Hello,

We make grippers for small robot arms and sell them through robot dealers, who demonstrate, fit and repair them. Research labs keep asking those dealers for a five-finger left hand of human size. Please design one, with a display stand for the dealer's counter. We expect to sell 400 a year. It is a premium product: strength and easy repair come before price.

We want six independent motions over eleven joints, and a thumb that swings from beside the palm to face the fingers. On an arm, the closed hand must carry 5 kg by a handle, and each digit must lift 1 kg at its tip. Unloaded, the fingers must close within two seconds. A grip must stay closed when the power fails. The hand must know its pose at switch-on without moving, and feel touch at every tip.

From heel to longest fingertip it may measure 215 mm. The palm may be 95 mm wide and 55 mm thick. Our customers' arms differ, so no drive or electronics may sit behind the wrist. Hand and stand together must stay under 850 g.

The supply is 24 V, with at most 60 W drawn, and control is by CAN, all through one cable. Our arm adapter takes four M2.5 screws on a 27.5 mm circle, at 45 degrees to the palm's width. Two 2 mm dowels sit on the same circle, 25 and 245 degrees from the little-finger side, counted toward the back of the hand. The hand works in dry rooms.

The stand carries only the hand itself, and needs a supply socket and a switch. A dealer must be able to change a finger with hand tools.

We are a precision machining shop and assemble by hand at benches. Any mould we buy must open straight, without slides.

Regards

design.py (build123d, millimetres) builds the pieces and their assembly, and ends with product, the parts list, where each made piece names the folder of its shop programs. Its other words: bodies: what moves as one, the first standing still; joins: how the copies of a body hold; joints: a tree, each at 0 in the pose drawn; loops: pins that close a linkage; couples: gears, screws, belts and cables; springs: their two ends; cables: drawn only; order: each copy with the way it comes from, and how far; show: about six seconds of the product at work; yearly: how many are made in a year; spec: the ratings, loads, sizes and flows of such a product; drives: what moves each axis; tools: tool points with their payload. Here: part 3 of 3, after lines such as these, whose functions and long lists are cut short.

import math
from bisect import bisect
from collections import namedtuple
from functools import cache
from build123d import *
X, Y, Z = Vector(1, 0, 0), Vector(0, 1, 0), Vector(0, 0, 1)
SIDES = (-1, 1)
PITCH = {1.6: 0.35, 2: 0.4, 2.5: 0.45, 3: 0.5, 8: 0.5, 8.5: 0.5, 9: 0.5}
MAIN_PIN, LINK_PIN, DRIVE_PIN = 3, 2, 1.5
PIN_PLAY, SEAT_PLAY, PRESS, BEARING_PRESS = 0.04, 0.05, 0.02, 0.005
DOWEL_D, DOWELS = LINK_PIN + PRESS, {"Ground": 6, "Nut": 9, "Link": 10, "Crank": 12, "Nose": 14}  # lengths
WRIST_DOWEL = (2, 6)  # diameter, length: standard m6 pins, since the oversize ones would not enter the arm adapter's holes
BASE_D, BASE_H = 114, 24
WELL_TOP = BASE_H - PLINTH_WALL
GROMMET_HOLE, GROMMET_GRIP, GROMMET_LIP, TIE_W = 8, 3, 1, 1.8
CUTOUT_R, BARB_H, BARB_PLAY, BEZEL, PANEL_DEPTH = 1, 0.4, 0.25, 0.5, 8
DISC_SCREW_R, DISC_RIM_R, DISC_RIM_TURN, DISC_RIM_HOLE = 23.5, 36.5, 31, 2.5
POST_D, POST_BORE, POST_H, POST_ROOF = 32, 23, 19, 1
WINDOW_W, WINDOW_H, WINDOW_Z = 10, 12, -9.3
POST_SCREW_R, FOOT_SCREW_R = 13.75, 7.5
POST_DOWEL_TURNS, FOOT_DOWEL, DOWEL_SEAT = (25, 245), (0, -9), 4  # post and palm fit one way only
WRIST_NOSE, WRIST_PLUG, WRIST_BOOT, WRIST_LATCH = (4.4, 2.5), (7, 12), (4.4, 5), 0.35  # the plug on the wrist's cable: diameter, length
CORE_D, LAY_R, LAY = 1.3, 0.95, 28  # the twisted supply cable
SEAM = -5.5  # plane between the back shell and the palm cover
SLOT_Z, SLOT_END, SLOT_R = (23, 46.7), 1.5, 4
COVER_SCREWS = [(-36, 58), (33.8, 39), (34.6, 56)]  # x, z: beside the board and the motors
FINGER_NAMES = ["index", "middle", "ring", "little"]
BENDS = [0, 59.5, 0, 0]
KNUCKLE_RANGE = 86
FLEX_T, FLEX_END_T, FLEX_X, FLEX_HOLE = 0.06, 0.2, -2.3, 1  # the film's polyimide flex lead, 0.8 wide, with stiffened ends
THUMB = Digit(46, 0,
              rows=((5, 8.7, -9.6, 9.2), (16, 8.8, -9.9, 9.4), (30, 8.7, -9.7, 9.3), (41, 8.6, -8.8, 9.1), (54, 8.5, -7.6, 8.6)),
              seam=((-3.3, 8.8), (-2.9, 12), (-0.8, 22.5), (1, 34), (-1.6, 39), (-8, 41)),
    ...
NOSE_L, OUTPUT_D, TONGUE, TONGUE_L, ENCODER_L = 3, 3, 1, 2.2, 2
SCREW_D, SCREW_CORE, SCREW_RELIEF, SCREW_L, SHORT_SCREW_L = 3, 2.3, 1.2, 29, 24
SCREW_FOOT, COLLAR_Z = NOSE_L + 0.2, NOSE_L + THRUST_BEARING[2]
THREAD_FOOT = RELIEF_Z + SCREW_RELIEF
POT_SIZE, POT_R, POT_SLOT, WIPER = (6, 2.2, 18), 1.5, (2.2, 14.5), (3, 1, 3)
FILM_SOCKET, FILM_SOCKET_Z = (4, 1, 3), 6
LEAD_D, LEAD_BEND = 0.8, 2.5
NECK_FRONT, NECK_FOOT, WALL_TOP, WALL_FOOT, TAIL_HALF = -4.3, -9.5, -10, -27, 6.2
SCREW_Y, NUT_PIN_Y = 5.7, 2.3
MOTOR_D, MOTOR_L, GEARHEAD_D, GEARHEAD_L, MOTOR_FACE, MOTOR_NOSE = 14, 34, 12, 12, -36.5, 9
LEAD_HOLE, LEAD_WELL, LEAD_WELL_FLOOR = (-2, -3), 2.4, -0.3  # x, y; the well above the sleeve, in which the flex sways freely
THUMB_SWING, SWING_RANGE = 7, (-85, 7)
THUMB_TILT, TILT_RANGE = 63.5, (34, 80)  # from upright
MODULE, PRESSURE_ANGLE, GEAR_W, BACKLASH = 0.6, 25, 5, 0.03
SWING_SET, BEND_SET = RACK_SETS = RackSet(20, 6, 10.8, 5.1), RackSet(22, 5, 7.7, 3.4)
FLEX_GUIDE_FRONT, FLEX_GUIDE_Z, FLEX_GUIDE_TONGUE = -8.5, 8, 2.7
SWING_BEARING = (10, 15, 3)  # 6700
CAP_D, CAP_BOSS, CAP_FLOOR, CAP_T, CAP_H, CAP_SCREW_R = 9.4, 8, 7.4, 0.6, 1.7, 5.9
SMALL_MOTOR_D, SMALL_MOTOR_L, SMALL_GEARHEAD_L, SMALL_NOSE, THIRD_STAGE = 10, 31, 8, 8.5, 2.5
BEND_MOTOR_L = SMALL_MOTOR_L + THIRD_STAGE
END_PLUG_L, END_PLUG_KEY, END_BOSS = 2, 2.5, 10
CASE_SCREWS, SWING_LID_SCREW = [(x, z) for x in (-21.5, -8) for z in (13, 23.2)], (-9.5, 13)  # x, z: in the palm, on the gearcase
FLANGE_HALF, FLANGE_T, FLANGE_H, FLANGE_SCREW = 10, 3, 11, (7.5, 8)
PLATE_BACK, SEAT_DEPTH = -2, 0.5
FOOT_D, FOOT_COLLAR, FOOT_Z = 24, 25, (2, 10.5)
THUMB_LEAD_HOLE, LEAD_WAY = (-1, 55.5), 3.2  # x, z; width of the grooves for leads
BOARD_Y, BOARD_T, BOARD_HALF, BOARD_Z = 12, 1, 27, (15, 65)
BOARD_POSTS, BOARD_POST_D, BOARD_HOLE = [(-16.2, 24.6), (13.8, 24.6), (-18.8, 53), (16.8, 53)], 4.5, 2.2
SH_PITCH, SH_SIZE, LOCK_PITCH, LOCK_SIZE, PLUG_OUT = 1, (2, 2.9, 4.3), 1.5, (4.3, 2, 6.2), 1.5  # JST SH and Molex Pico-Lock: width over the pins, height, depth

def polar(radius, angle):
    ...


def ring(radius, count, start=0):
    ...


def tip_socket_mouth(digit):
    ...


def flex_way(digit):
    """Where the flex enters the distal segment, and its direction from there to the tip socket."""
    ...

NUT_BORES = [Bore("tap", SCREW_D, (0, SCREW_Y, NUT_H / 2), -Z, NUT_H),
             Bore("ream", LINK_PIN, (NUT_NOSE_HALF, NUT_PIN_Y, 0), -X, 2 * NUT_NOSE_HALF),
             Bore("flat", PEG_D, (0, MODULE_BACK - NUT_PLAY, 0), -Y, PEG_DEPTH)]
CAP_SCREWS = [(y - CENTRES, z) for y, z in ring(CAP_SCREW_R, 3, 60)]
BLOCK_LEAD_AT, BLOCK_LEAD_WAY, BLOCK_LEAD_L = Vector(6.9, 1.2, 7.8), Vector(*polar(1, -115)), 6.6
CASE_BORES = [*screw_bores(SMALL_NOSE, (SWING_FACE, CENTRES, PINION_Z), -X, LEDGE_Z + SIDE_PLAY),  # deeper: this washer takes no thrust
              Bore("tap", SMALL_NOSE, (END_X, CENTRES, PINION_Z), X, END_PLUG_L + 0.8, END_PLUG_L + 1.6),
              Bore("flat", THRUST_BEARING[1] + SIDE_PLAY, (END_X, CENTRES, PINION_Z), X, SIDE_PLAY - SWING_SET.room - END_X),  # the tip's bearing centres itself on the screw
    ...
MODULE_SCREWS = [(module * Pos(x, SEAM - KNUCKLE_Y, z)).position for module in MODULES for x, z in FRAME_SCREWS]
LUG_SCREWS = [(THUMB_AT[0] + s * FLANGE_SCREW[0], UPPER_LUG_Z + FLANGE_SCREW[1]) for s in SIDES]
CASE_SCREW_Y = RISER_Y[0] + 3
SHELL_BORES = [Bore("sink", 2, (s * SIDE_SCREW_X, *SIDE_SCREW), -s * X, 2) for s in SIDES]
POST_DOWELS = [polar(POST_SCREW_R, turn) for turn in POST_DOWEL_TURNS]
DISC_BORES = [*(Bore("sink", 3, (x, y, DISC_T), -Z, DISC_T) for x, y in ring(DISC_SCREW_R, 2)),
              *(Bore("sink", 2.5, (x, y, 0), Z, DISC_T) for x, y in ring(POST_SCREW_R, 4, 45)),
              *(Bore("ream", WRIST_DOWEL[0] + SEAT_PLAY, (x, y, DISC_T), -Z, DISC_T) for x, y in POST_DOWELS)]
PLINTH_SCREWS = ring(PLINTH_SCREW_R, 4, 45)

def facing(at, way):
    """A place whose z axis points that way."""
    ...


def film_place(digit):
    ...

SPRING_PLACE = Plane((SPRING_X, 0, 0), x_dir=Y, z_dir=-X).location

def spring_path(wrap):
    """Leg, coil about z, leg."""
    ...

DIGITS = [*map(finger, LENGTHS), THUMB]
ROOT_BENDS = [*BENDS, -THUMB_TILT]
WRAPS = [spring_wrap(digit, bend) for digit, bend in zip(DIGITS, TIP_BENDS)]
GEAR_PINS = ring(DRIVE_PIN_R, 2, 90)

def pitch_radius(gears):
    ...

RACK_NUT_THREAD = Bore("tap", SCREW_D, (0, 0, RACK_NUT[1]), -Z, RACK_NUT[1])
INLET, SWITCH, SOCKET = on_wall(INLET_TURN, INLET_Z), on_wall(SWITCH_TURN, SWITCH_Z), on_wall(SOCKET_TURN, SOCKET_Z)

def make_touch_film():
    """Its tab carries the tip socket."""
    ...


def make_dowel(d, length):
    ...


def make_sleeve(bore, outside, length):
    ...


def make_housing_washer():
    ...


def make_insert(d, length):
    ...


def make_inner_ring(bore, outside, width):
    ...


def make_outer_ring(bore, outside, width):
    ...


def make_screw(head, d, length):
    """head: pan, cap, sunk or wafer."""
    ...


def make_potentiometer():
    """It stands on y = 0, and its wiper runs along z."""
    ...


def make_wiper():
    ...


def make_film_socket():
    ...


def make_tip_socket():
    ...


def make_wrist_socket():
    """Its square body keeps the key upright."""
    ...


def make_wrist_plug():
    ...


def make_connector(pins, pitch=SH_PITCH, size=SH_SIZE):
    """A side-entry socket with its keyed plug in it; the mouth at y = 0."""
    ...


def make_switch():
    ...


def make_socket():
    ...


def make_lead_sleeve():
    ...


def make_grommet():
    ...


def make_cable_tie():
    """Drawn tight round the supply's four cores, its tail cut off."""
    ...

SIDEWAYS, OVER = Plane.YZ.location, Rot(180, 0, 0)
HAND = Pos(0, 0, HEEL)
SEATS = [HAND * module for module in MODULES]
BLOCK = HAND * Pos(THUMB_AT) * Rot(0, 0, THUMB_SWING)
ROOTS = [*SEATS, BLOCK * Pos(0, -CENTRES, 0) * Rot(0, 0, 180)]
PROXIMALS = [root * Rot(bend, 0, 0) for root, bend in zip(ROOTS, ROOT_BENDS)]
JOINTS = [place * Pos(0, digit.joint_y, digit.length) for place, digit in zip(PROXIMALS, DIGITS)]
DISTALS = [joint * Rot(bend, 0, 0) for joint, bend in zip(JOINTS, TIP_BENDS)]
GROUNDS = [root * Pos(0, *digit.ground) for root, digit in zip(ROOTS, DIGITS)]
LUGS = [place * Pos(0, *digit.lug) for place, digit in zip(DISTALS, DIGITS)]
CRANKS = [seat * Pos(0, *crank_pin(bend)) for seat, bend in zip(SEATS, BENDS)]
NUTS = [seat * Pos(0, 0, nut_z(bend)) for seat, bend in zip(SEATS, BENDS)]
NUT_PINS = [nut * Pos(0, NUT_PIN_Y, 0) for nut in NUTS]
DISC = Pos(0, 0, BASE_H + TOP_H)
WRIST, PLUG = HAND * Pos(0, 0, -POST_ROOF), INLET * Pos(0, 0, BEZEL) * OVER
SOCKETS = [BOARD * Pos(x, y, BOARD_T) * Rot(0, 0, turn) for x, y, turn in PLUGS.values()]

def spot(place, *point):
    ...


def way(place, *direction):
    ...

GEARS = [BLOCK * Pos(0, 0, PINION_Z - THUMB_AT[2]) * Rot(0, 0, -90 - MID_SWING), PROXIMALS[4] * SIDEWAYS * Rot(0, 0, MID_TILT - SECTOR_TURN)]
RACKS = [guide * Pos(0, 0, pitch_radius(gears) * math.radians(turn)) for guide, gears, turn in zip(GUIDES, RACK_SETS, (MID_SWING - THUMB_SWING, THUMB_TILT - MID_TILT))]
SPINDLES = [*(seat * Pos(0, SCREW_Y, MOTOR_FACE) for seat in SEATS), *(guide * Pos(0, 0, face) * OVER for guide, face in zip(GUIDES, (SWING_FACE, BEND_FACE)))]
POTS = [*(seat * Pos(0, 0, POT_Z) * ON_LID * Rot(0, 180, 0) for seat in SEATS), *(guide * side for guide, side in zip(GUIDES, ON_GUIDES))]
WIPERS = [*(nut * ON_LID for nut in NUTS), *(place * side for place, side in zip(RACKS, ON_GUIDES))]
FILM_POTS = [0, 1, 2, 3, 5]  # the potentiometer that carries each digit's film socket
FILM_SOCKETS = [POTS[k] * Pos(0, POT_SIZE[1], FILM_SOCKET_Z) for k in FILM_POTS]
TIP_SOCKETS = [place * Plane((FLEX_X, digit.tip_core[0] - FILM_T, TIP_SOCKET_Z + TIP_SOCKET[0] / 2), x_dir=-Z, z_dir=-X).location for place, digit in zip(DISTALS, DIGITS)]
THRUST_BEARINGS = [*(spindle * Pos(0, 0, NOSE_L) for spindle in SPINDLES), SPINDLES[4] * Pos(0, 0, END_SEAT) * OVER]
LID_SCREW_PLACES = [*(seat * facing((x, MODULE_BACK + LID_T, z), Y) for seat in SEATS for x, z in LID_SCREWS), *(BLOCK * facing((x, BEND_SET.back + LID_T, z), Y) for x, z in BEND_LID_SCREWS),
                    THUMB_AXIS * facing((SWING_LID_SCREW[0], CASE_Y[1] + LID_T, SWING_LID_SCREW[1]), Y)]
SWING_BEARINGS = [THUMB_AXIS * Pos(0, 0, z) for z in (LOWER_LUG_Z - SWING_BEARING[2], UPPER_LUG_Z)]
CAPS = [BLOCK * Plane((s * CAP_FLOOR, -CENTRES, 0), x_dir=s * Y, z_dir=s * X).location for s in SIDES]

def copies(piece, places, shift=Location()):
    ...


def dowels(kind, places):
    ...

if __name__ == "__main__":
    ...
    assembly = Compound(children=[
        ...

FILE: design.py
        *copies(make_housing_washer(), THRUST_BEARINGS),  # Screw bearing outer
        *copies(make_inner_ring(*SWING_BEARING), SWING_BEARINGS),  # Swing bearing inner
        *copies(make_outer_ring(*SWING_BEARING), SWING_BEARINGS),  # Swing bearing outer
        *dowels("Ground", GROUNDS[:4]),  # Ground pin
        *dowels("Nut", NUT_PINS),  # Nut pin
        *dowels("Link", LUGS),  # Link pin
        *dowels("Crank", CRANKS),  # Crank pin
        *dowels("Nose", GROUNDS[4:]),  # Nose pin
        *copies(make_dowel(*WRIST_DOWEL), [HAND * Pos(*FOOT_DOWEL, FOOT_Z[0]), *(HAND * Pos(x, y, -POST_H) for x, y in POST_DOWELS)], Pos(0, 0, DOWEL_SEAT) * OVER),  # Wrist pin
        *copies(make_sleeve(0.9, DRIVE_PIN + PRESS, 8), [gear * Pos(x, y, z) for gear, z in zip(GEARS, (-GEAR_W / 2, -4)) for x, y in GEAR_PINS]),  # Spring pin
        *copies(make_potentiometer(), POTS),  # Potentiometer
        *copies(make_wiper(), WIPERS),  # Wiper
        *copies(make_touch_film(), [place * film_place(digit) for place, digit in zip(DISTALS, DIGITS)]),  # Touch film
        *copies(make_film_socket(), FILM_SOCKETS),  # Film socket
        *copies(make_tip_socket(), TIP_SOCKETS),  # Tip socket
        SOCKETS[0] * make_connector(4, LOCK_PITCH, LOCK_SIZE),  # Supply plug-1
        *copies(make_connector(6), SOCKETS[1:7]),  # Drive plug
        *copies(make_connector(4), SOCKETS[7:12]),  # Sensor plug
        SOCKETS[12] * make_connector(3),  # Thumb plug-1
        INLET * make_wrist_socket(),  # Wrist socket-1
        PLUG * make_wrist_plug(),  # Wrist plug-1
        SWITCH * make_switch(),  # Switch-1
        SOCKET * make_socket(),  # Socket-1
        *copies(make_grommet(), [HAND * Plane.XZ.offset(-PLATE_BACK).location * Pos(*THUMB_LEAD_HOLE), WRIST]),  # Grommet
        WRIST * Pos(0, 0, GROMMET_GRIP + GROMMET_LIP) * make_cable_tie(),  # Cable tie-1
        *copies(make_lead_sleeve(), [*(seat * Pos(*LEAD_HOLE, LEAD_WELL_FLOOR) * OVER for seat in SEATS), BLOCK * facing(BLOCK_LEAD_AT + BLOCK_LEAD_WAY * 1.6, BLOCK_LEAD_WAY)]),  # Lead grommet
        *copies(make_screw("wafer", 1.6, 3), [*(joint * Pos(DIGITS[0].grip / 2, 0, 0) for joint in JOINTS[:4]), *(place * Pos(THUMB.grip / 2, 0, 0) for place in (JOINTS[4] * Rot(0, 0, 180), *SEATS))], SIDEWAYS),  # Pin screw
        *copies(make_screw("pan", 1.6, 4), LID_SCREW_PLACES),  # Lid screw
        *copies(make_screw("pan", 1.6, 3), [BLOCK * facing((s * (CAP_FLOOR + CAP_T), y, z), s * X) for s in SIDES for y, z in CAP_SCREWS]),  # Cap screw
        *copies(make_screw("pan", 2, 8), [HAND * facing(point, -Y) for point in MODULE_SCREWS]),  # Base screw
        *copies(make_screw("pan", 2, 8), [HAND * facing((x, CASE_SCREW_Y, z), Y) for x, z in CASE_SCREWS]),  # Gearcase screw
        *copies(make_screw("pan", 2, 6), [HAND * facing((x, SEAM + SEAT_DEPTH - FLANGE_T, z), -Y) for x, z in LUG_SCREWS]),  # Lug screw
        *copies(make_screw("pan", 2, 6), [HAND * facing((x, PLATE_BACK, z), Y) for x, z in COVER_SCREWS]),  # Cover screw
        *copies(make_screw("pan", 2, 5), [HAND * facing((x, BOARD_Y + BOARD_T, z), Y) for x, z in BOARD_POSTS]),  # Board screw
        GEARS[0] * Pos(0, 0, -GEAR_W / 2 - 0.3) * make_sleeve(2.2, 5, 0.3),  # Wheel washer-1
        GEARS[0] * Pos(0, 0, -GEAR_W / 2 - 0.3) * OVER * make_screw("pan", 2, 5),  # Wheel screw-1
        *copies(make_screw("sunk", 2, 5), [HAND * facing(bore.at, -bore.way) for bore in SHELL_BORES]),  # Side screw
        *copies(make_screw("cap", 2.5, 8), [HAND * Pos(x, y, -POST_ROOF) * OVER for x, y in ring(FOOT_SCREW_R, 4, 45)]),  # Foot screw
        *copies(make_screw("sunk", 2.5, 8), [DISC * facing(bore.at, -bore.way) for bore in DISC_BORES[2:6]]),  # Post screw
        *copies(make_screw("sunk", 3, 6), [DISC * facing(bore.at, -bore.way) for bore in DISC_BORES[:2]]),  # Disc screw
        *copies(make_screw("cap", 3, 8), [Pos(x, y, WELL_TOP) * OVER for x, y in PLINTH_SCREWS]),  # Plinth screw
        *copies(make_insert(2, 3), [HAND * facing((x, SEAM, z), Y) for x, z in COVER_SCREWS]),  # Cover insert
        *copies(make_insert(3, 4), [*(DISC * Pos(x, y) for x, y in ring(DISC_SCREW_R, 2)), *(Pos(x, y, BASE_H) * OVER for x, y in PLINTH_SCREWS)]),  # Plinth insert
    ])


# ---- Bodies, joints and drives
NAMES = [*FINGER_NAMES, "thumb"]
PROXIMAL_COPIES = ["Proximal-1", "Long proximal-1", "Proximal-2", "Short proximal-1", "Thumb proximal-1"]
PAD_COPIES = ["Proximal pad-1", "Long pad-1", "Proximal pad-2", "Short pad-1", "Thumb pad-1"]
LINK_COPIES = ["Coupling link-1", "Long link-1", "Coupling link-2", "Short link-1", "Thumb link-1"]
SPRING_COPIES = ["Finger spring-1", "Middle spring-1", "Finger spring-2", "Finger spring-3", "Thumb spring-1"]


def named(piece, *numbers):
    return [f"{piece}-{n}" for n in numbers]


def pair(piece, n):
    return named(piece, 2 * n - 1, 2 * n)


def rings(bearing, n):
    return [f"{bearing} bearing inner-{n}", f"{bearing} bearing outer-{n}"]


DISTAL_COPIES = [*named("Distal", 1, 2, 3, 4), "Thumb distal-1"]
TIP_PAD_COPIES = [*named("Fingertip pad", 1, 2, 3, 4), "Thumb tip pad-1"]
MOTOR_COPIES = [[f"{motor} gearmotor-{n}", f"{motor} gearmotor shaft-{n}"] for motor, count in (("Finger", 4), ("Swing", 1), ("Bend", 1)) for n in range(1, count + 1)]
SCREW_COPIES = [*named("Lead screw", 1, 2, 3, 4, 5), "Short screw-1"]
JOINT_PIN_COPIES = [*named("Middle pin", 1, 2, 3, 4), "Knuckle pin-5"]


def hinge(name, on, moves, place, axis=X, **more):
    return {"name": name, "type": "hinge", "on": on, "moves": moves, "at": place.position, "axis": way(place, axis), **more}


bodies = {"palm": ["Palm frame-1"],
          "thumb block": ["Thumb block-1", "Bend gearmotor-1", "Screw bearing outer-6", "Thrust washer-6", "Potentiometer-6", "Film socket-5", "Lead grommet-5",
                          "Swing pinion-1", "Wheel washer-1", "Wheel screw-1", "Nose pin-1", *named("Cap screw", *range(1, 7)), "Bend lid-1", *named("Lid screw", 9, 10, 11, 12), "Flex guide-1",
                          *(copy for piece in ("Spring pin", "Spacer", "Bearing cap", "Bend bush", "Swing bearing inner") for copy in pair(piece, 1))]}
joints = [hinge("thumb opposition", "palm", "thumb block", BLOCK, Z, range=[end - THUMB_SWING for end in SWING_RANGE])]
joins, loops, couples, springs, drives = [], [], [], [], []

for k, (name, digit) in enumerate(zip(NAMES, DIGITS)):
    n, near, far, link, carrier = k + 1, f"{name} proximal", f"{name} distal", f"{name} link", "thumb block" if digit is THUMB else "palm"
    ends = [-tilt for tilt in TILT_RANGE[::-1]] if digit is THUMB else [0, KNUCKLE_RANGE]
    bodies[near] = [PROXIMAL_COPIES[k], PAD_COPIES[k], JOINT_PIN_COPIES[k], f"Pin screw-{n}", SPRING_COPIES[k]]
    bodies[far] = [DISTAL_COPIES[k], TIP_PAD_COPIES[k], f"Touch film-{n}", f"Tip socket-{n}", f"Link pin-{n}", *pair("Bush", n)]
    bodies[link] = [LINK_COPIES[k]]
    joints += [hinge(f"{name} bend", carrier, near, ROOTS[k], range=[end - ROOT_BENDS[k] for end in ends]),
               hinge(f"{name} tip", near, far, JOINTS[k]), hinge(f"{name} link pivot", carrier, link, GROUNDS[k])]
    loops.append({"between": [link, far], "at": LUGS[k].position, "axis": way(LUGS[k], X)})
    joins += [[PAD_COPIES[k], PROXIMAL_COPIES[k], "glue"], *([copy, DISTAL_COPIES[k], "glue"] for copy in (TIP_PAD_COPIES[k], f"Touch film-{n}")),
              *([copy, DISTAL_COPIES[k], "press"] for copy in (f"Link pin-{n}", *pair("Bush", n))), [f"Film socket-{n}", f"Potentiometer-{FILM_POTS[k] + 1}", "glue"],
              [f"Tip socket-{n}", f"Touch film-{n}", "glue"]]  # with conductive adhesive
    legs = [spot(DISTALS[k] * SPRING_PLACE, spring_path(WRAPS[k]) @ end) for end in (1, 0)]
    springs.append({"copy": SPRING_COPIES[k], "from": [near, legs[0]], "to": [far, legs[1]]})


def screw_drive(k, name, carrier, slider, place, mount, rating):
    """Drive k: its slider (the nut, then the rack that this sits in) moves the potentiometer's wiper, and its screw turns with the gearmotor's shaft."""
    n, slide, screw = k + 1, f"{name} nut", f"{name} screw"
    bodies[slide] = [*slider, f"Wiper-{n}"]
    bodies[screw] = [SCREW_COPIES[k], MOTOR_COPIES[k][1], f"Screw bearing inner-{n}"]
    joints.extend([hinge(slide, carrier, slide, place, Z, type="slide"), hinge(screw, carrier, screw, SPINDLES[k] * Pos(0, 0, COLLAR_Z), Z)])
    couples.append({"follows": screw, "drive": slide, "ratio": -360 / PITCH[SCREW_D], "between": [SCREW_COPIES[k], slider[0]]})
    drives.append({"by": MOTOR_COPIES[k], **rating})
    joins.extend([[f"Screw bearing inner-{n}", SCREW_COPIES[k], "press"], [f"Wiper-{n}", slider[-1], "glue"], [f"Potentiometer-{n}", mount, "glue"]])


# All six M3 x 0.5 screws (lead angle 3.4 deg) lock themselves down to a friction of 0.05: there are no brakes, and the motors are off while the hand holds.
# "rated" is what the motor's continuous torque gives, "peak" what its current limit gives (8 mN m/A), both where the range gives least. "speed" is unloaded, at 28500 rpm; at "rated" it is a sixth less.
# At an efficiency of 0.3 a screw pushes 3.77 N for each mN m: 372 N at most, on a thrust bearing of 590 N static rating.
# Fingers and thumb open without load, on the bronze washer and with 0.55 of that; the opposition is loaded both ways, and has a ball bearing for each.
# Finger drive: 2.5 mN m (3 at 0.38 A) x 35 x 0.8 pushes 264 N (317 N), of which the nut's guide passes 0.92. The nut runs its 11.6 mm in 1.7 s.
# The crank's lever is 7.5 mm on the straight finger: 1.82 N m, where 1 kg at the longest one's tip asks 1.28. On the closed finger it is 4.9 mm: 1.19 N m, where 1 kg asks 0.86.
for k, name in enumerate(FINGER_NAMES):
    n, nut, push = k + 1, f"{name} nut", f"{name} push links"
    bodies[f"{name} proximal"] += [f"Crank pin-{n}", *pair("Bush", n + 5)]
    bodies[push] = pair("Push link", n)
    joints.append(hinge(f"{name} crank", f"{name} proximal", push, CRANKS[k]))
    screw_drive(k, name, "palm", [f"Drive nut-{n}"], NUTS[k] * Pos(0, SCREW_Y, 0), f"Guide lid-{n}", {"joint": f"{name} bend", "rated": 1.19, "peak": 1.43, "speed": 50})
    bodies[nut].append(f"Nut pin-{n}")
    loops.append({"between": [push, nut], "at": NUT_PINS[k].position, "axis": way(NUTS[k], X)})
    joins += [*([copy, PROXIMAL_COPIES[k], "press"] for copy in (f"Crank pin-{n}", *pair("Bush", n + 5))), [f"Nut pin-{n}", f"Drive nut-{n}", "press"],
              *([copy, f"Finger base-{n}", "press"] for copy in (f"Ground pin-{n}", f"Lead grommet-{n}"))]

# Opposition: 1.4 mN m (2.17 at 0.27 A) x 49 x 0.8 pushes 207 N (321 N); guide and mesh pass 0.86 of it to the pinion's 6 mm radius. 1 kg at the open thumb's tip asks 0.96 N m.
# Thumb bend: 1.4 mN m (1.69 at 0.21 A) x 80 x 0.73 pushes 308 N (372 N), and 0.86 of it reaches the sector's 6.6 mm radius. 1 kg asks 1.65 N m.
THUMB_RATINGS = [{"joint": "thumb opposition", "rated": 1.06, "peak": 1.65, "speed": 46}, {"joint": "thumb bend", "rated": 1.74, "peak": 2.09, "speed": 25}]
for k, (carrier, toothed, gear, lid) in enumerate((("palm", "Swing rack-1", "Swing pinion-1", "Swing lid-1"), ("thumb block", "Bend rack-1", "Bend sector-1", "Bend lid-1"))):
    n, joint = k + 1, THUMB_RATINGS[k]["joint"]
    screw_drive(4 + k, joint, carrier, [f"Rack nut-{n}", toothed], RACKS[k] * OVER, lid, THUMB_RATINGS[k])
    couples.append({"follows": f"{joint} nut", "drive": joint, "ratio": math.radians(pitch_radius(RACK_SETS[k])), "between": [toothed, gear]})
    joins += [[f"Rack nut-{n}", toothed, "press"], [f"Bend bush-{n}", "Thumb block-1", "press"], [f"Swing bearing outer-{n}", ("Thumb gearcase-1", "Thumb lug-1")[k], "press"],
              *([pin, gear, "press"] for pin in pair("Spring pin", n))]
bodies["thumb opposition screw"] += ["Thrust button-1", "Screw bearing inner-7"]
joins += [["Screw bearing inner-7", "Thrust button-1", "press"], ["Flex guide-1", "Thumb block-1", "glue"]]
bodies["thumb proximal"] += ["Bend sector-1", "Bend shaft-1", *pair("Spring pin", 2)]
PLUG_COPIES = ["Supply plug-1", *named("Drive plug", *range(1, 7)), *named("Sensor plug", *range(1, 6)), "Thumb plug-1"]
joins += [["Bend shaft-1", "Thumb proximal-1", "press"], ["Nose pin-1", "Thumb block-1", "press"], ["Palm pad-1", "Palm cover-1", "glue"], ["Switch-1", "Plinth base-1", "snap"],
          ["Socket-1", "Plinth base-1", "snap"], ["Lead grommet-5", "Thumb block-1", "press"], ["Wrist socket-1", "Plinth base-1", "snap"], ["Wrist plug-1", "Wrist socket-1", "snap"],
          ["Wrist pin-1", "Palm frame-1", "press"], *([pin, "Wrist post-1", "press"] for pin in named("Wrist pin", 2, 3))]
joins += [[plug, "Main board-1", "solder"] for plug in PLUG_COPIES]  # only the socket is soldered, and its plug pulls out
for insert, count, holder in (("Cover insert", 3, "Palm cover-1"), ("Plinth insert", 6, "Plinth top-1")):
    joins += [[f"{insert}-{k + 1}", holder, "press"] for k in range(count)]  # knurled, and set with heat


# ---- Cables
def run(body, place, *points):
    """Points of a cable in a place's coordinates; a point of six numbers carries its direction."""
    return [[body, spot(place, *p[:3]), *([way(place, *p[3:])] if p[3:] else [])] for p in points]


def cable(d, *runs, finish="black rubber"):
    through = [point for points in runs for point in points]
    for k, point in enumerate(through):
        if len(point) == 2:
            point.append(((through[k + 1][1] - point[1]).normalized() + (point[1] - through[k - 1][1]).normalized()).normalized())
    return {"d": d, "finish": finish, "through": through}


def into_plug(n, x=0, z=SH_SIZE[1] / 2):
    return run("palm", SOCKETS[n], (x, -PLUG_OUT, z, 0, 1, 0))


# Each flex hangs free from the distal segment to the digit's root, 0.8 mm longer than the way across the open digit, in one bow beside the link.
# As the digit closes, the bow sinks onto the channel's floor. Its least radius is 6.2 mm in a finger and 11 mm in the thumb: 0.5 and 0.3 % at its faces, with the rolled copper in the middle.
# y and heading of each bow, at a third and at two thirds of the segment
FLEX_BOWS = [((0.4, 70), (2.6, 94)), ((7.2, 90), (7.2, 90)), ((0.4, 70), (2.6, 94)), ((0.1, 69), (2.4, 93)), ((-0.4, 62), (3.8, 90))]


def film_flex(k, *runs):
    """From the tip socket past the middle pin beside the spring, down the link's channel, along the runs and into the film socket."""
    digit, (depth, height, _) = DIGITS[k], FILM_SOCKET
    entry, along = flex_way(digit)
    bow = [(LEAD_HOLE[0], y, digit.length * n / 3, 0, *polar(-1, turn)) for n, (y, turn) in enumerate(FLEX_BOWS[k], 1)]
    return cable(FLEX_T, run(f"{NAMES[k]} distal", DISTALS[k], (*tip_socket_mouth(digit), *-along), (*entry, *-along)), run(f"{NAMES[k]} proximal", PROXIMALS[k], *bow[::-1]), *runs,
                 run("thumb block" if digit is THUMB else "palm", FILM_SOCKETS[k], (depth / 2, height / 2, 0, -1, 0, 0)), finish="black plastic")


CABLE_WAY = [(-88, 28, -22), (-73, 17, -18.7), (-56, 13, -17.4), (-38, 4, -16), (-26, -7, -14.8), (-17, -17, -14), (-9, -21, -12), (-2, -15.5, WINDOW_Z), (-0.3, -7, -8.6), (0, -1.9, -6.5)]


def supply_cores():
    """Four twisted cores from the plug at the plinth's side over its top, through the post's front opening and up through the grommet in its roof."""
    path = Edge.make_spline([spot(PLUG, 0, 0, -WRIST_PLUG[1] - WRIST_BOOT[1]), spot(INLET, 6, 8, 34), *(spot(HAND, *p) for p in CABLE_WAY), spot(WRIST, 0, 0, -GROMMET_LIP)],
                            tangents=[way(INLET, Z), Z], scale=False)
    count, across, cores = round(path.length / LAY * 4), way(INLET, X), [[], [], [], []]
    for k in range(count + 1):
        centre, along = path @ (k / count), path % (k / count)
        across = (across - along * across.dot(along)).normalized()
        twist = min(k, count - 1)
        for n, core in enumerate(cores):
            out = across.rotate(Axis((0, 0, 0), along), 90 * (n + twist))
            core.append(["palm", centre + out * LAY_R, (along + along.cross(out) * (2 * math.pi * LAY_R / LAY * (k < count - 1))).normalized()])
    for core in cores:
        core.append(["palm", core[-1][1] + Z * (GROMMET_GRIP + 2 * GROMMET_LIP + TIE_W), Z])
    return sorted(cores, key=lambda core: core[-1][1].X)


# Rails. 24 V, 2 A with all six motors at their limits: the host's 6 A supply, through the plinth's socket and its switch (which cuts all drives), the wrist cable's socket and plug,
#   two cores of that twisted cable, J1, a fast 2.5 A fuse, a series diode against reversed supply, and a clamp diode. The other two cores are CAN.
#   3.3 V, 0.2 A: a 60 V step-down converter on the main board.
# Finger motors with their encoders (0.38 A mean, trip at 0.77 A): bridges U4 to U7, six-core leads to J2 to J5.
# Opposition motor (0.27 A, trip at 0.70 A) and thumb-bend motor (0.21 A, trip at 0.59 A) with their encoders: bridges U8 and U9, six-core leads to J6 and J7.
# U1 reads each bridge's shunt and holds the mean current by its 100 kHz duty; the ripple's crests (0.53, 0.42 and 0.35 A) stay under the trips, which U1's analogue output can lower.
# Even chopped by the trip alone, with its 25 us off time, a stalled 0.2 mH winding carries 0.40, 0.29 and 0.23 A.
# Each digit's potentiometer and film socket: analogue inputs of U1, four-core leads to J8 to J12. The opposition potentiometer: three cores to J13.
# So all six angles are known at power-up, without homing. A film lies between its input and ground: a chafed flex shorts no rail.
# The wrist plug's boot and a tie above the post's grommet take a pull on the twisted cable.
GREY, AMBER = "grey plastic", "#c8862a plastic"
POT_SIDE, POT_MIDDLE, POT_END = (size / 2 for size in POT_SIZE)
cables = []
for k, seat in enumerate(SEATS):
    x, y = LEAD_HOLE
    inward = (-1, 0, 0, 1)[k]
    cables += [cable(LEAD_D, run("palm", SPINDLES[k], (0, 0, -MOTOR_L, 0, 0, -1), (0, LEAD_BEND, -MOTOR_L - LEAD_BEND, 0, 1, 0), (0, 2 * LEAD_BEND, -MOTOR_L - 2 * LEAD_BEND, 0, 0, -1)),
                     run("palm", SOCKETS[1 + k], (0, -PLUG_OUT, -3.5, 0, -1, 0), (0, -PLUG_OUT - LEAD_BEND, -1, 0, 0, 1)), into_plug(1 + k), finish=GREY),
               cable(0.6, run("palm", POTS[k], (inward * POT_SIDE, POT_MIDDLE, 3, inward, 0, 0.3) if inward else (0, POT_MIDDLE, POT_END, 0, 0, 1)), into_plug(7 + k), finish=AMBER),
               film_flex(k, run("palm", seat, (x, y, LEAD_WELL_FLOOR, 0, 0, -1), (x, y, NECK_FOOT, 0, 0, -1), (x, y + 0.8, -14, 0, 0, -1), (x, y + 0.8, MOTOR_FACE, 0, 0, -1),
                                (-3.6, -0.1, MOTOR_FACE - 3.8, -1, 1, -0.4), (-6.7, 4.5, MOTOR_FACE - 2.5, 0, 1, 0.5), (-6.7, 11, -31, 0, 0.6, 1)))]
hole_x, hole_z = THUMB_LEAD_HOLE
cables += [cable(LEAD_D, run("palm", SPINDLES[4], (0, 0, -SMALL_MOTOR_L, 0, 0, -1), (-LEAD_BEND, 0, -SMALL_MOTOR_L - LEAD_BEND, -1, 0, 0)),
                 run("palm", HAND, (34.5, 8, 27, -0.2, 1, 1)), into_plug(5), finish=GREY),
           cable(LEAD_D, run("thumb block", SPINDLES[5], (0, 0, -BEND_MOTOR_L, 0, 0, -1)),
                 run("palm", HAND, (-15, -14.6, 88.5, 1, 0.2, 0), (4, -11, 73, 0, 0, -1), (hole_x + 1.5, -11.5, hole_z + 4, 0, 0, -1), (hole_x + 0.6, SEAM, hole_z, 0, 1, 0), (hole_x + 0.6, 3, hole_z, 0, 1, 0),
                     (0, 8.4, 66, 0, 0, 1), (1, 11.2, 69.6, 0.6, 1, 0)), into_plug(6), finish=GREY),
           cable(0.6, run("thumb block", POTS[5], (1.5, POT_SIZE[1], 2, 1, 0.4, 0)),
                 run("palm", HAND, (-10, -9.5, 34, 0.4, -0.2, -1), (-6.5, -10.5, 27.5, 1, 0, 0), (hole_x - 2, -10, 32, 0, 0, 1), (hole_x - 2, -8, SLOT_Z[1], 0, 0, 1), (hole_x - 1, -8.6, hole_z - 3, 0, 0, 1),
                     (hole_x - 0.6, SEAM, hole_z, 0, 1, 0), (hole_x - 0.6, 3, hole_z, 0, 1, 0), (-2, 8.6, 66, 0, 0, 1), (-3, 11.2, 69.4, -0.6, 1, 0)), into_plug(11), finish="black plastic"),
           cable(0.6, run("palm", POTS[4], (0, POT_MIDDLE, -POT_END, 0, 0, -1)),
                 run("palm", HAND, (-29.7, 5.6, 18.3, 0, 1, 0), (-26.8, 8.5, 18.3, 1, 0, 0), (20, 8.5, 18.3, 1, 0, 0), (32.6, 10, 27, 0, 0, 1), (33, 11, 37, 0, 0.4, 1)), into_plug(12), finish=AMBER),
           film_flex(4, run("thumb block", BLOCK, (-LEAD_HOLE[0], FLEX_GUIDE_FRONT, FLEX_GUIDE_Z - FLEX_T, 0, 1, 0), (*(BLOCK_LEAD_AT + BLOCK_LEAD_WAY * BLOCK_LEAD_L), *-BLOCK_LEAD_WAY),
                            (*BLOCK_LEAD_AT, *-BLOCK_LEAD_WAY), (6.6, 5.4, 7.4, -0.7, 0.7, -0.2)))]
for n, core in enumerate(supply_cores()):
    x = LOCK_PITCH * (n - 1.5)
    source = run("palm", SWITCH, (-2.5, 0, -PANEL_DEPTH, 0, 0, -1)) if n == 0 else run("palm", SOCKET, (0, x, -PANEL_DEPTH, 0, 0, -1))
    cables.append(cable(CORE_D, source, run("palm", INLET, (9, x, -22 - 8 * (n > 0)), (0, x, -PANEL_DEPTH, 0, 0, 1))))
    cables.append(cable(CORE_D, core, run("palm", HAND, (x, 5.3, 9.1, 0, 1, 0), (x, 9.2, 9.1, 0, 1, 0)), into_plug(0, -x, LOCK_SIZE[1] / 2)))
cables.append(cable(CORE_D, run("palm", SOCKET, (0, -1.5 * LOCK_PITCH, -PANEL_DEPTH, 0, 0, -1), (-7.5, -1.5, -17)), run("palm", SWITCH, (2.5, 0, -PANEL_DEPTH, 0, 0, 1)), finish="red plastic"))


# ---- Order of assembly
# Screws in metal and the gearmotors' noses get medium threadlocker; lead screws, thrust bearings, guides, teeth and pivots are greased.
# Each thrust washer is lapped to leave its screw the end play when the gearmotor's face seats; at the opposition the end plug is run home, eased by 15 deg and locked.
# Bushes and through dowels are squeezed in to the stop of a C-frame tool that bears on the part itself; bushes are then sized in line, and the rack nuts' threads chased.
# A ground pin drops through the knuckle's ear, and is pressed into the two inner lugs against a forked anvil behind the far one.
# A flex, cut to its route, is pushed into its tip socket and led through its sleeve up to a mark; the thumb's is bonded under its guide.
# Peelable silicone beds it in the sleeve and in the distal segment's hole, so that it slides in neither.
# The thumb's plugs pass the frame's hole, and the wrist plug the post's roof and front opening, before the slit grommets go in.
# Service: the wrist plug pulls out of the plinth's side. Two side screws free the back shell, which bares the board, its plugs and the cover's screws. A flex unplugs at both ends.
# With the thumb swung out the palm cover lifts off, and two screws then free each finger with its drive (index and middle after the thumb's root).
def put(names, place=None, direction=Z, travel=25, **more):
    return {"put": [names] if isinstance(names, str) else names, **({"from": way(place, direction), "travel": travel} if place else {}), **more}


def from_both_sides(names, place):
    return [put(name, place, s * X, 10) for name, s in zip(names, SIDES)]


def group(name, steps, place, direction, travel=40, **more):
    return [{"group": name, "steps": steps}, put("@" + name, place, direction, travel, **more)]


def tip_steps(k):
    n, place, s = k + 1, DISTALS[k], 1 if k < 4 else -1
    tip = [put(DISTAL_COPIES[k]), *from_both_sides(pair("Bush", n), place), put(f"Touch film-{n}", place, -Y), put(f"Tip socket-{n}", place, -Y), put(TIP_PAD_COPIES[k], place, -Y)]
    return [*group(f"{NAMES[k]} fingertip", tip, place, Z, 25), put(JOINT_PIN_COPIES[k], place, -s * X), put(f"Pin screw-{n}", place, s * X),
            put(f"Link pin-{n}", place, X), put(PAD_COPIES[k], PROXIMALS[k], (0, -1, 0), 12)]


def screw_steps(k):
    n, place = k + 1, SPINDLES[k]
    return [*group(f"spindle {n}", [put(SCREW_COPIES[k]), put(rings("Screw", n), place, -Z), put(f"Thrust washer-{n}", place, Z)], place, -Z, 32), put(MOTOR_COPIES[k], place, -Z)]


def pot_steps(k):
    sockets = [put(f"Film socket-{FILM_POTS.index(k) + 1}", POTS[k], Y, 8)] if k in FILM_POTS else []
    return [put([f"Potentiometer-{k + 1}", f"Wiper-{k + 1}"], POTS[k], Y, 12), *sockets]


def finger_steps(k):
    n, seat, name = k + 1, SEATS[k], NAMES[k]
    return [put(f"Finger base-{n}"),
            *group(f"{name} slider", [put(f"Drive nut-{n}"), put(f"Nut pin-{n}", seat, X), *from_both_sides(pair("Push link", n), seat)], seat, Y),
            *screw_steps(k), put(f"Lead grommet-{n}", seat, Z), put(LINK_COPIES[k], seat, Z), put(f"Ground pin-{n}", seat, X),
            *group(f"{name} segment", [put(PROXIMAL_COPIES[k]), *from_both_sides(pair("Bush", n + 5), seat), put(SPRING_COPIES[k], PROXIMALS[k], -Y)], PROXIMALS[k], (0, 1, 0.5), 30),
            put(f"Knuckle pin-{n}", seat, -X), put(f"Pin screw-{n + 5}", seat, X), put(f"Crank pin-{n}", seat, X), *tip_steps(k),
            put(f"Guide lid-{n}", seat, Y), put(pair("Lid screw", n), seat, Y), *pot_steps(k)]


def cap_steps(n):
    return [put(names, CAPS[n - 1], Z, 8) for names in (f"Bearing cap-{n}", named("Cap screw", 3 * n - 2, 3 * n - 1, 3 * n))]


def rack_steps(k, name, screws):
    return [*group(f"{name.lower()} slider", [put(f"{name} rack-1"), put(f"Rack nut-{k + 1}", RACKS[k], Z)], RACKS[k], -X), put(f"{name} lid-1", RACKS[k], -X), put(named("Lid screw", *screws), RACKS[k], -X)]


lower_lug = [put("Thumb gearcase-1"), put(rings("Swing", 1), HAND, Z), *rack_steps(0, "Swing", [13]), *screw_steps(4),
             *group("tip bearing", [put("Thrust button-1"), put(rings("Screw", 7), HAND, -X)], HAND, -X), put("End plug-1", HAND, -X)]
thumb_root = [put("Thumb block-1"), put("Lead grommet-5", BLOCK, -BLOCK_LEAD_WAY), *from_both_sides(pair("Bend bush", 1), BLOCK), *cap_steps(2), put("Flex guide-1", BLOCK, -Y),
              *rack_steps(1, "Bend", [9, 10, 11, 12]), *pot_steps(5), *group("lower lug", lower_lug, HAND, -Z),
              *(put(names, HAND, -Z) for names in ("Swing pinion-1", pair("Spring pin", 1), "Wheel washer-1", "Wheel screw-1")), *pot_steps(4),
              *group("upper lug", [put("Thumb lug-1"), put(rings("Swing", 2), HAND, -Z)], HAND, Z), *screw_steps(5)]
stand = [put("Wrist post-1"), put("Grommet-2", HAND, Z), put("Cable tie-1", in_place="tied"), put(named("Wrist pin", 2, 3), HAND, -Z), put("Disc-1", HAND, -Z), put(named("Post screw", 1, 2, 3, 4), HAND, -Z),
         *group("table", [put("Plinth top-1"), put(named("Plinth insert", 1, 2), HAND, Z), put(named("Plinth insert", 3, 4, 5, 6), HAND, -Z)], HAND, -Z), put(pair("Disc screw", 1), HAND, Z)]
order = [put("Palm frame-1"), put("Wrist pin-1", HAND, -Z),
         *(step for k in range(4) for step in (*group(f"{NAMES[k]} finger", finger_steps(k), HAND, Y, 30), put(pair("Base screw", k + 1), HAND, -Y, 12))),
         *group("thumb root", thumb_root, HAND, -Y), put(named("Gearcase screw", 1, 2, 3, 4), HAND, Y), put(pair("Lug screw", 1), HAND, -Y), put("Grommet-1", HAND, -Y),
         *group("palm side", [put("Palm cover-1"), put(named("Cover insert", 1, 2, 3), HAND, Y), put("Palm pad-1", HAND, -Y)], HAND, -Y, 36), put(named("Cover screw", 1, 2, 3), HAND, Y),
         *group("electronics", [put("Main board-1"), put(PLUG_COPIES, HAND, Y)], HAND, Y), put(named("Board screw", 1, 2, 3, 4), HAND, Y),
         *group("thumb", [put("Thumb proximal-1"), put("Bend sector-1", PROXIMALS[4], -Z), put(pair("Spring pin", 2), PROXIMALS[4], X), put("Thumb spring-1", PROXIMALS[4], -Y),
                          put("Thumb link-1", PROXIMALS[4], (0, -1, 1.2)), *tip_steps(4)], BLOCK, -Y, 25),
         put("Bend shaft-1", BLOCK, -X, 18), *cap_steps(1), put(pair("Spacer", 1), BLOCK, (0, -0.3, -1), 8), put("Nose pin-1", BLOCK, -X),
         *group("stand", stand, HAND, -Z), put(named("Foot screw", 1, 2, 3, 4), HAND, -Z, 50),
         put("Back shell-1", HAND, Y, 30), *from_both_sides(pair("Side screw", 1), HAND),
         *group("plinth foot", [put("Plinth base-1"), put("Switch-1", SWITCH), put("Socket-1", SOCKET), put("Wrist socket-1", INLET)], HAND, -Z),
         put(named("Plinth screw", 1, 2, 3, 4), HAND, -Z, 35), put("Wrist plug-1", INLET)]


# ---- Pieces
def made(material, finish, *names, **more):
    return {name: {"folder": name.lower().replace(" ", "_"), "material": material, "finish": finish, **more} for name in names}


def bought(what, *names, **more):
    return {name: {"bought": what, **more} for name in names}


def thread(male, d, start, end):
    return {"male": male, "d": d, "pitch": PITCH[d], "from": start, "to": end}


def tapped(bores):
    return [thread(False, b.d, b.at, Vector(b.at) + b.way * b.depth) for b in bores if b.kind == "tap"]


def pose(fingers, swing, tilt):
    return {**{f"{name} bend": angle - bend for name, angle, bend in zip(FINGER_NAMES, fingers, BENDS)}, "thumb opposition": swing - THUMB_SWING, "thumb bend": THUMB_TILT - tilt}


SILVER, BLACK, RUBBER = "aluminium", "#1d1e22 anodised", "#33353b rubber"
FINGER_MOTOR = "coreless gear motor 14 mm, 24 V 6 W, 12 ohm 0.2 mH, 2.5 mN m at 24000 rpm, 12 mm planetary 35:1 for 0.12 N m, magnetic encoder"
THUMB_MOTOR = "coreless gear motor 10 mm, 24 V 3.5 W, 22 ohm 0.2 mH, 1.4 mN m at 24000 rpm, planetary {}, magnetic encoder"
SWING_MOTOR, BEND_MOTOR = THUMB_MOTOR.format("49:1 for 0.1 N m"), THUMB_MOTOR.format("80:1 in three stages for 0.12 N m")
SMALL_CASE = dict(material="steel", finish="blackened steel", threads=[thread(True, SMALL_NOSE, (0, 0, 0), (0, 0, NOSE_L))])
STEEL = dict(material="bearing steel 100Cr6", finish="steel")
pieces = {
    **made("aluminium 6061-T6", SILVER, "Palm frame", "Back shell", "Wrist post", "Thumb lug", "Distal", "Thumb distal"),
    **made("aluminium 6061-T6", SILVER, "Thumb gearcase", threads=tapped(CASE_BORES)),
    **made("aluminium 6061-T6", SILVER, "Proximal", "Long proximal", "Short proximal", "Thumb proximal"),
    **made("aluminium 7075-T6", BLACK, "Finger base", "Thumb block", "Bearing cap"),
    **made("stainless spring steel 301", "blackened steel", "Guide lid", "Swing lid", "Bend lid"),
    **made("stainless spring steel 301", "stainless steel", "Push link", "Coupling link", "Long link", "Short link", "Thumb link"),
    **made("stainless steel 304", "stainless steel", "Disc"),
    **made("stainless steel 303", "stainless steel", "Middle pin", "Knuckle pin"),
    **made("case-hardening steel 16MnCr5", "blackened steel", "Swing pinion", "Bend sector", "Swing rack", "Bend rack"),
    **made("alloy steel 42CrMo4", "blackened steel", "Thrust button"),
    **made("alloy steel 42CrMo4", "blackened steel", "End plug", threads=[thread(True, SMALL_NOSE, (0, 0, 0), (0, 0, END_PLUG_L))]),
    **made("alloy steel 42CrMo4", "blackened steel", "Lead screw", threads=[thread(True, SCREW_D, (0, 0, SCREW_L), (0, 0, THREAD_FOOT))]),
    **made("alloy steel 42CrMo4", "blackened steel", "Short screw", threads=[thread(True, SCREW_D, (0, 0, SHORT_SCREW_L), (0, 0, THREAD_FOOT))]),
    **made("phosphor bronze", "bronze", "Rack nut", threads=tapped([RACK_NUT_THREAD])),  # nuts: hard-drawn CuSn8 bar
    **made("phosphor bronze", "bronze", "Drive nut", threads=tapped(NUT_BORES)),
    **made("phosphor bronze", "bronze", "Bush", "Bend bush", "Thrust washer"),
    **made("acetal (POM)", "black plastic", "Spacer"),
    **made("stainless spring steel 301", "stainless steel", "Finger spring", "Middle spring", "Thumb spring"),
    **made("rubber NBR", RUBBER, "Palm pad", "Proximal pad", "Long pad", "Short pad", "Thumb pad", "Fingertip pad", "Thumb tip pad"),
    **made("PA12", "#26272c plastic", "Palm cover", "Flex guide"),
    **made("ABS", "white plastic", "Plinth top", "Plinth base"),
    **made("FR4", "black plastic", "Main board"),
    **bought(FINGER_MOTOR, "Finger gearmotor", material="steel", finish="blackened steel", grams=23, threads=[thread(True, MOTOR_NOSE, (0, 0, 0), (0, 0, NOSE_L))]),
    **bought(FINGER_MOTOR, "Finger gearmotor shaft", **STEEL, grams=0.5),
    **bought(SWING_MOTOR, "Swing gearmotor", **SMALL_CASE, grams=13), **bought(SWING_MOTOR, "Swing gearmotor shaft", **STEEL, grams=0.3),
    **bought(BEND_MOTOR, "Bend gearmotor", **SMALL_CASE, grams=14), **bought(BEND_MOTOR, "Bend gearmotor shaft", **STEEL, grams=0.3),
    **bought("thrust ball bearing F3-8M 3x8x3.5", "Screw bearing inner", "Screw bearing outer", **STEEL),
    **bought("ball bearing 6700 10x15x3", "Swing bearing inner", "Swing bearing outer", **STEEL),
    **{f"{pin} pin": {"bought": f"hardened oversize dowel pin {DOWEL_D:g}x{length}", **STEEL} for pin, length in DOWELS.items()},
    **bought("hardened dowel pin ISO 8734 2x6, m6", "Wrist pin", **STEEL),
    **bought("ISO2338 4x14", "Bend shaft"),
    **bought("coiled spring pin ISO 8750 1.5x8", "Spring pin", material="spring steel", finish="steel"),
    **bought("slide potentiometer 10k, 13 mm travel", "Potentiometer", "Wiper", material="PBT-GF30", finish="black plastic"),
    **bought("piezoresistive touch sensor film 6x31.5 with a contact tab", "Touch film", material="PET", finish=AMBER),
    **bought("push-in FPC socket 2-pin", "Tip socket", material="PA6", finish="black plastic"),
    **bought("flip-lock FPC socket 2-pin, wired into the potentiometer's lead", "Film socket", material="PA6", finish="black plastic"),
    **bought("snap-in push-pull panel socket 4-pin, keyed, 3 A", "Wrist socket", material="PA6", finish="black plastic"),
    **bought("miniature push-pull straight plug 4-pin, keyed, 3 A", "Wrist plug", material="PA6", finish="black plastic"),
    **bought("Molex Pico-Lock 4-pin socket with plug, 3 A", "Supply plug", material="PA6", finish="white plastic"),
    **bought("JST SH 6-pin socket with plug, 1 A", "Drive plug", material="PA6", finish="white plastic"),
    **bought("JST SH 3-pin socket with plug, 1 A", "Thumb plug", material="PA6", finish="white plastic"),
    **bought("JST SH 4-pin socket with plug, 1 A", "Sensor plug", material="PA6", finish="white plastic"),
    **bought("snap-in panel slide switch 30 V 3 A", "Switch", material="PA6", finish="black plastic"),
    **bought("snap-in panel socket 4-pin, 24 V 3 A and CAN", "Socket", material="PA6", finish="black plastic"),
    **bought("slit rubber grommet for an 8 mm hole", "Grommet", material="rubber", finish="black rubber"),
    **bought("miniature cable tie, 1.8 mm wide", "Cable tie", material="PA6", finish="black plastic", flexible=True),
    **bought("silicone sleeve grommet 1x1.5x4", "Lead grommet", material="silicone", finish="black rubber"),
    **bought("wafer-head screw M1.6x3, A2", "Pin screw", material="stainless steel 304", finish="stainless steel", threads=[thread(True, 1.6, (0, 0, 0), (0, 0, -3))]),
    **bought("ISO7045 M1.6x4", "Lid screw"), **bought("ISO7045 M1.6x3", "Cap screw", finish="blackened steel"),
    **bought("ISO7045 M2x8", "Base screw", "Gearcase screw"), **bought("ISO7045 M2x6", "Lug screw", "Cover screw"), **bought("ISO7045 M2x5", "Board screw", "Wheel screw"),
    **bought("ISO7089 M2", "Wheel washer"), **bought("ISO10642 M2x5", "Side screw", finish="blackened steel"), **bought("ISO4762 M2.5x8", "Foot screw"),
    **bought("ISO10642 M2.5x8", "Post screw"), **bought("ISO10642 M3x6", "Disc screw"), **bought("ISO4762 M3x8", "Plinth screw"),
    **bought("INSERT M2x3", "Cover insert"), **bought("INSERT M3x4", "Plinth insert"),
}

product = {
    "name": "Five-finger dexterous hand",
    "yearly": 400,
    "pieces": pieces, "bodies": bodies, "joins": joins, "joints": joints, "loops": loops, "couples": couples, "springs": springs, "drives": drives,
    # The ratings hold for the hand on an arm; the plinth is a display stand and carries the hand alone.
    # The 5 kg lie in the closed hand, shared by the palm and the hooked fingers
    "tools": [{"on": "Palm frame-1", "at": spot(HAND, 0, -35, 70), "payload_kg": 5},
              *({"on": pad, "at": spot(place, 0, digit.tip_core[0], digit.touch), "payload_kg": 1} for pad, place, digit in zip(TIP_PAD_COPIES, DISTALS, DIGITS))],
    "cables": cables,
    "order": order,
    "show": [{"move": pose((0, 0, 0, 0), SWING_RANGE[0], TILT_RANGE[1]), "seconds": 2},
             {"move": pose((KNUCKLE_RANGE,) * 4, -60, 55), "seconds": 1.8},
             {"move": pose((0, 0, KNUCKLE_RANGE, KNUCKLE_RANGE), THUMB_SWING, TILT_RANGE[1]), "seconds": 1.8},
             {"move": pose(BENDS, THUMB_SWING, THUMB_TILT), "seconds": 1.8}],
    # The mass is an estimate: the hand with its post, plus disc and plinth.
    "spec": {"grams": 810, "volts": 24, "watts": 60},
}
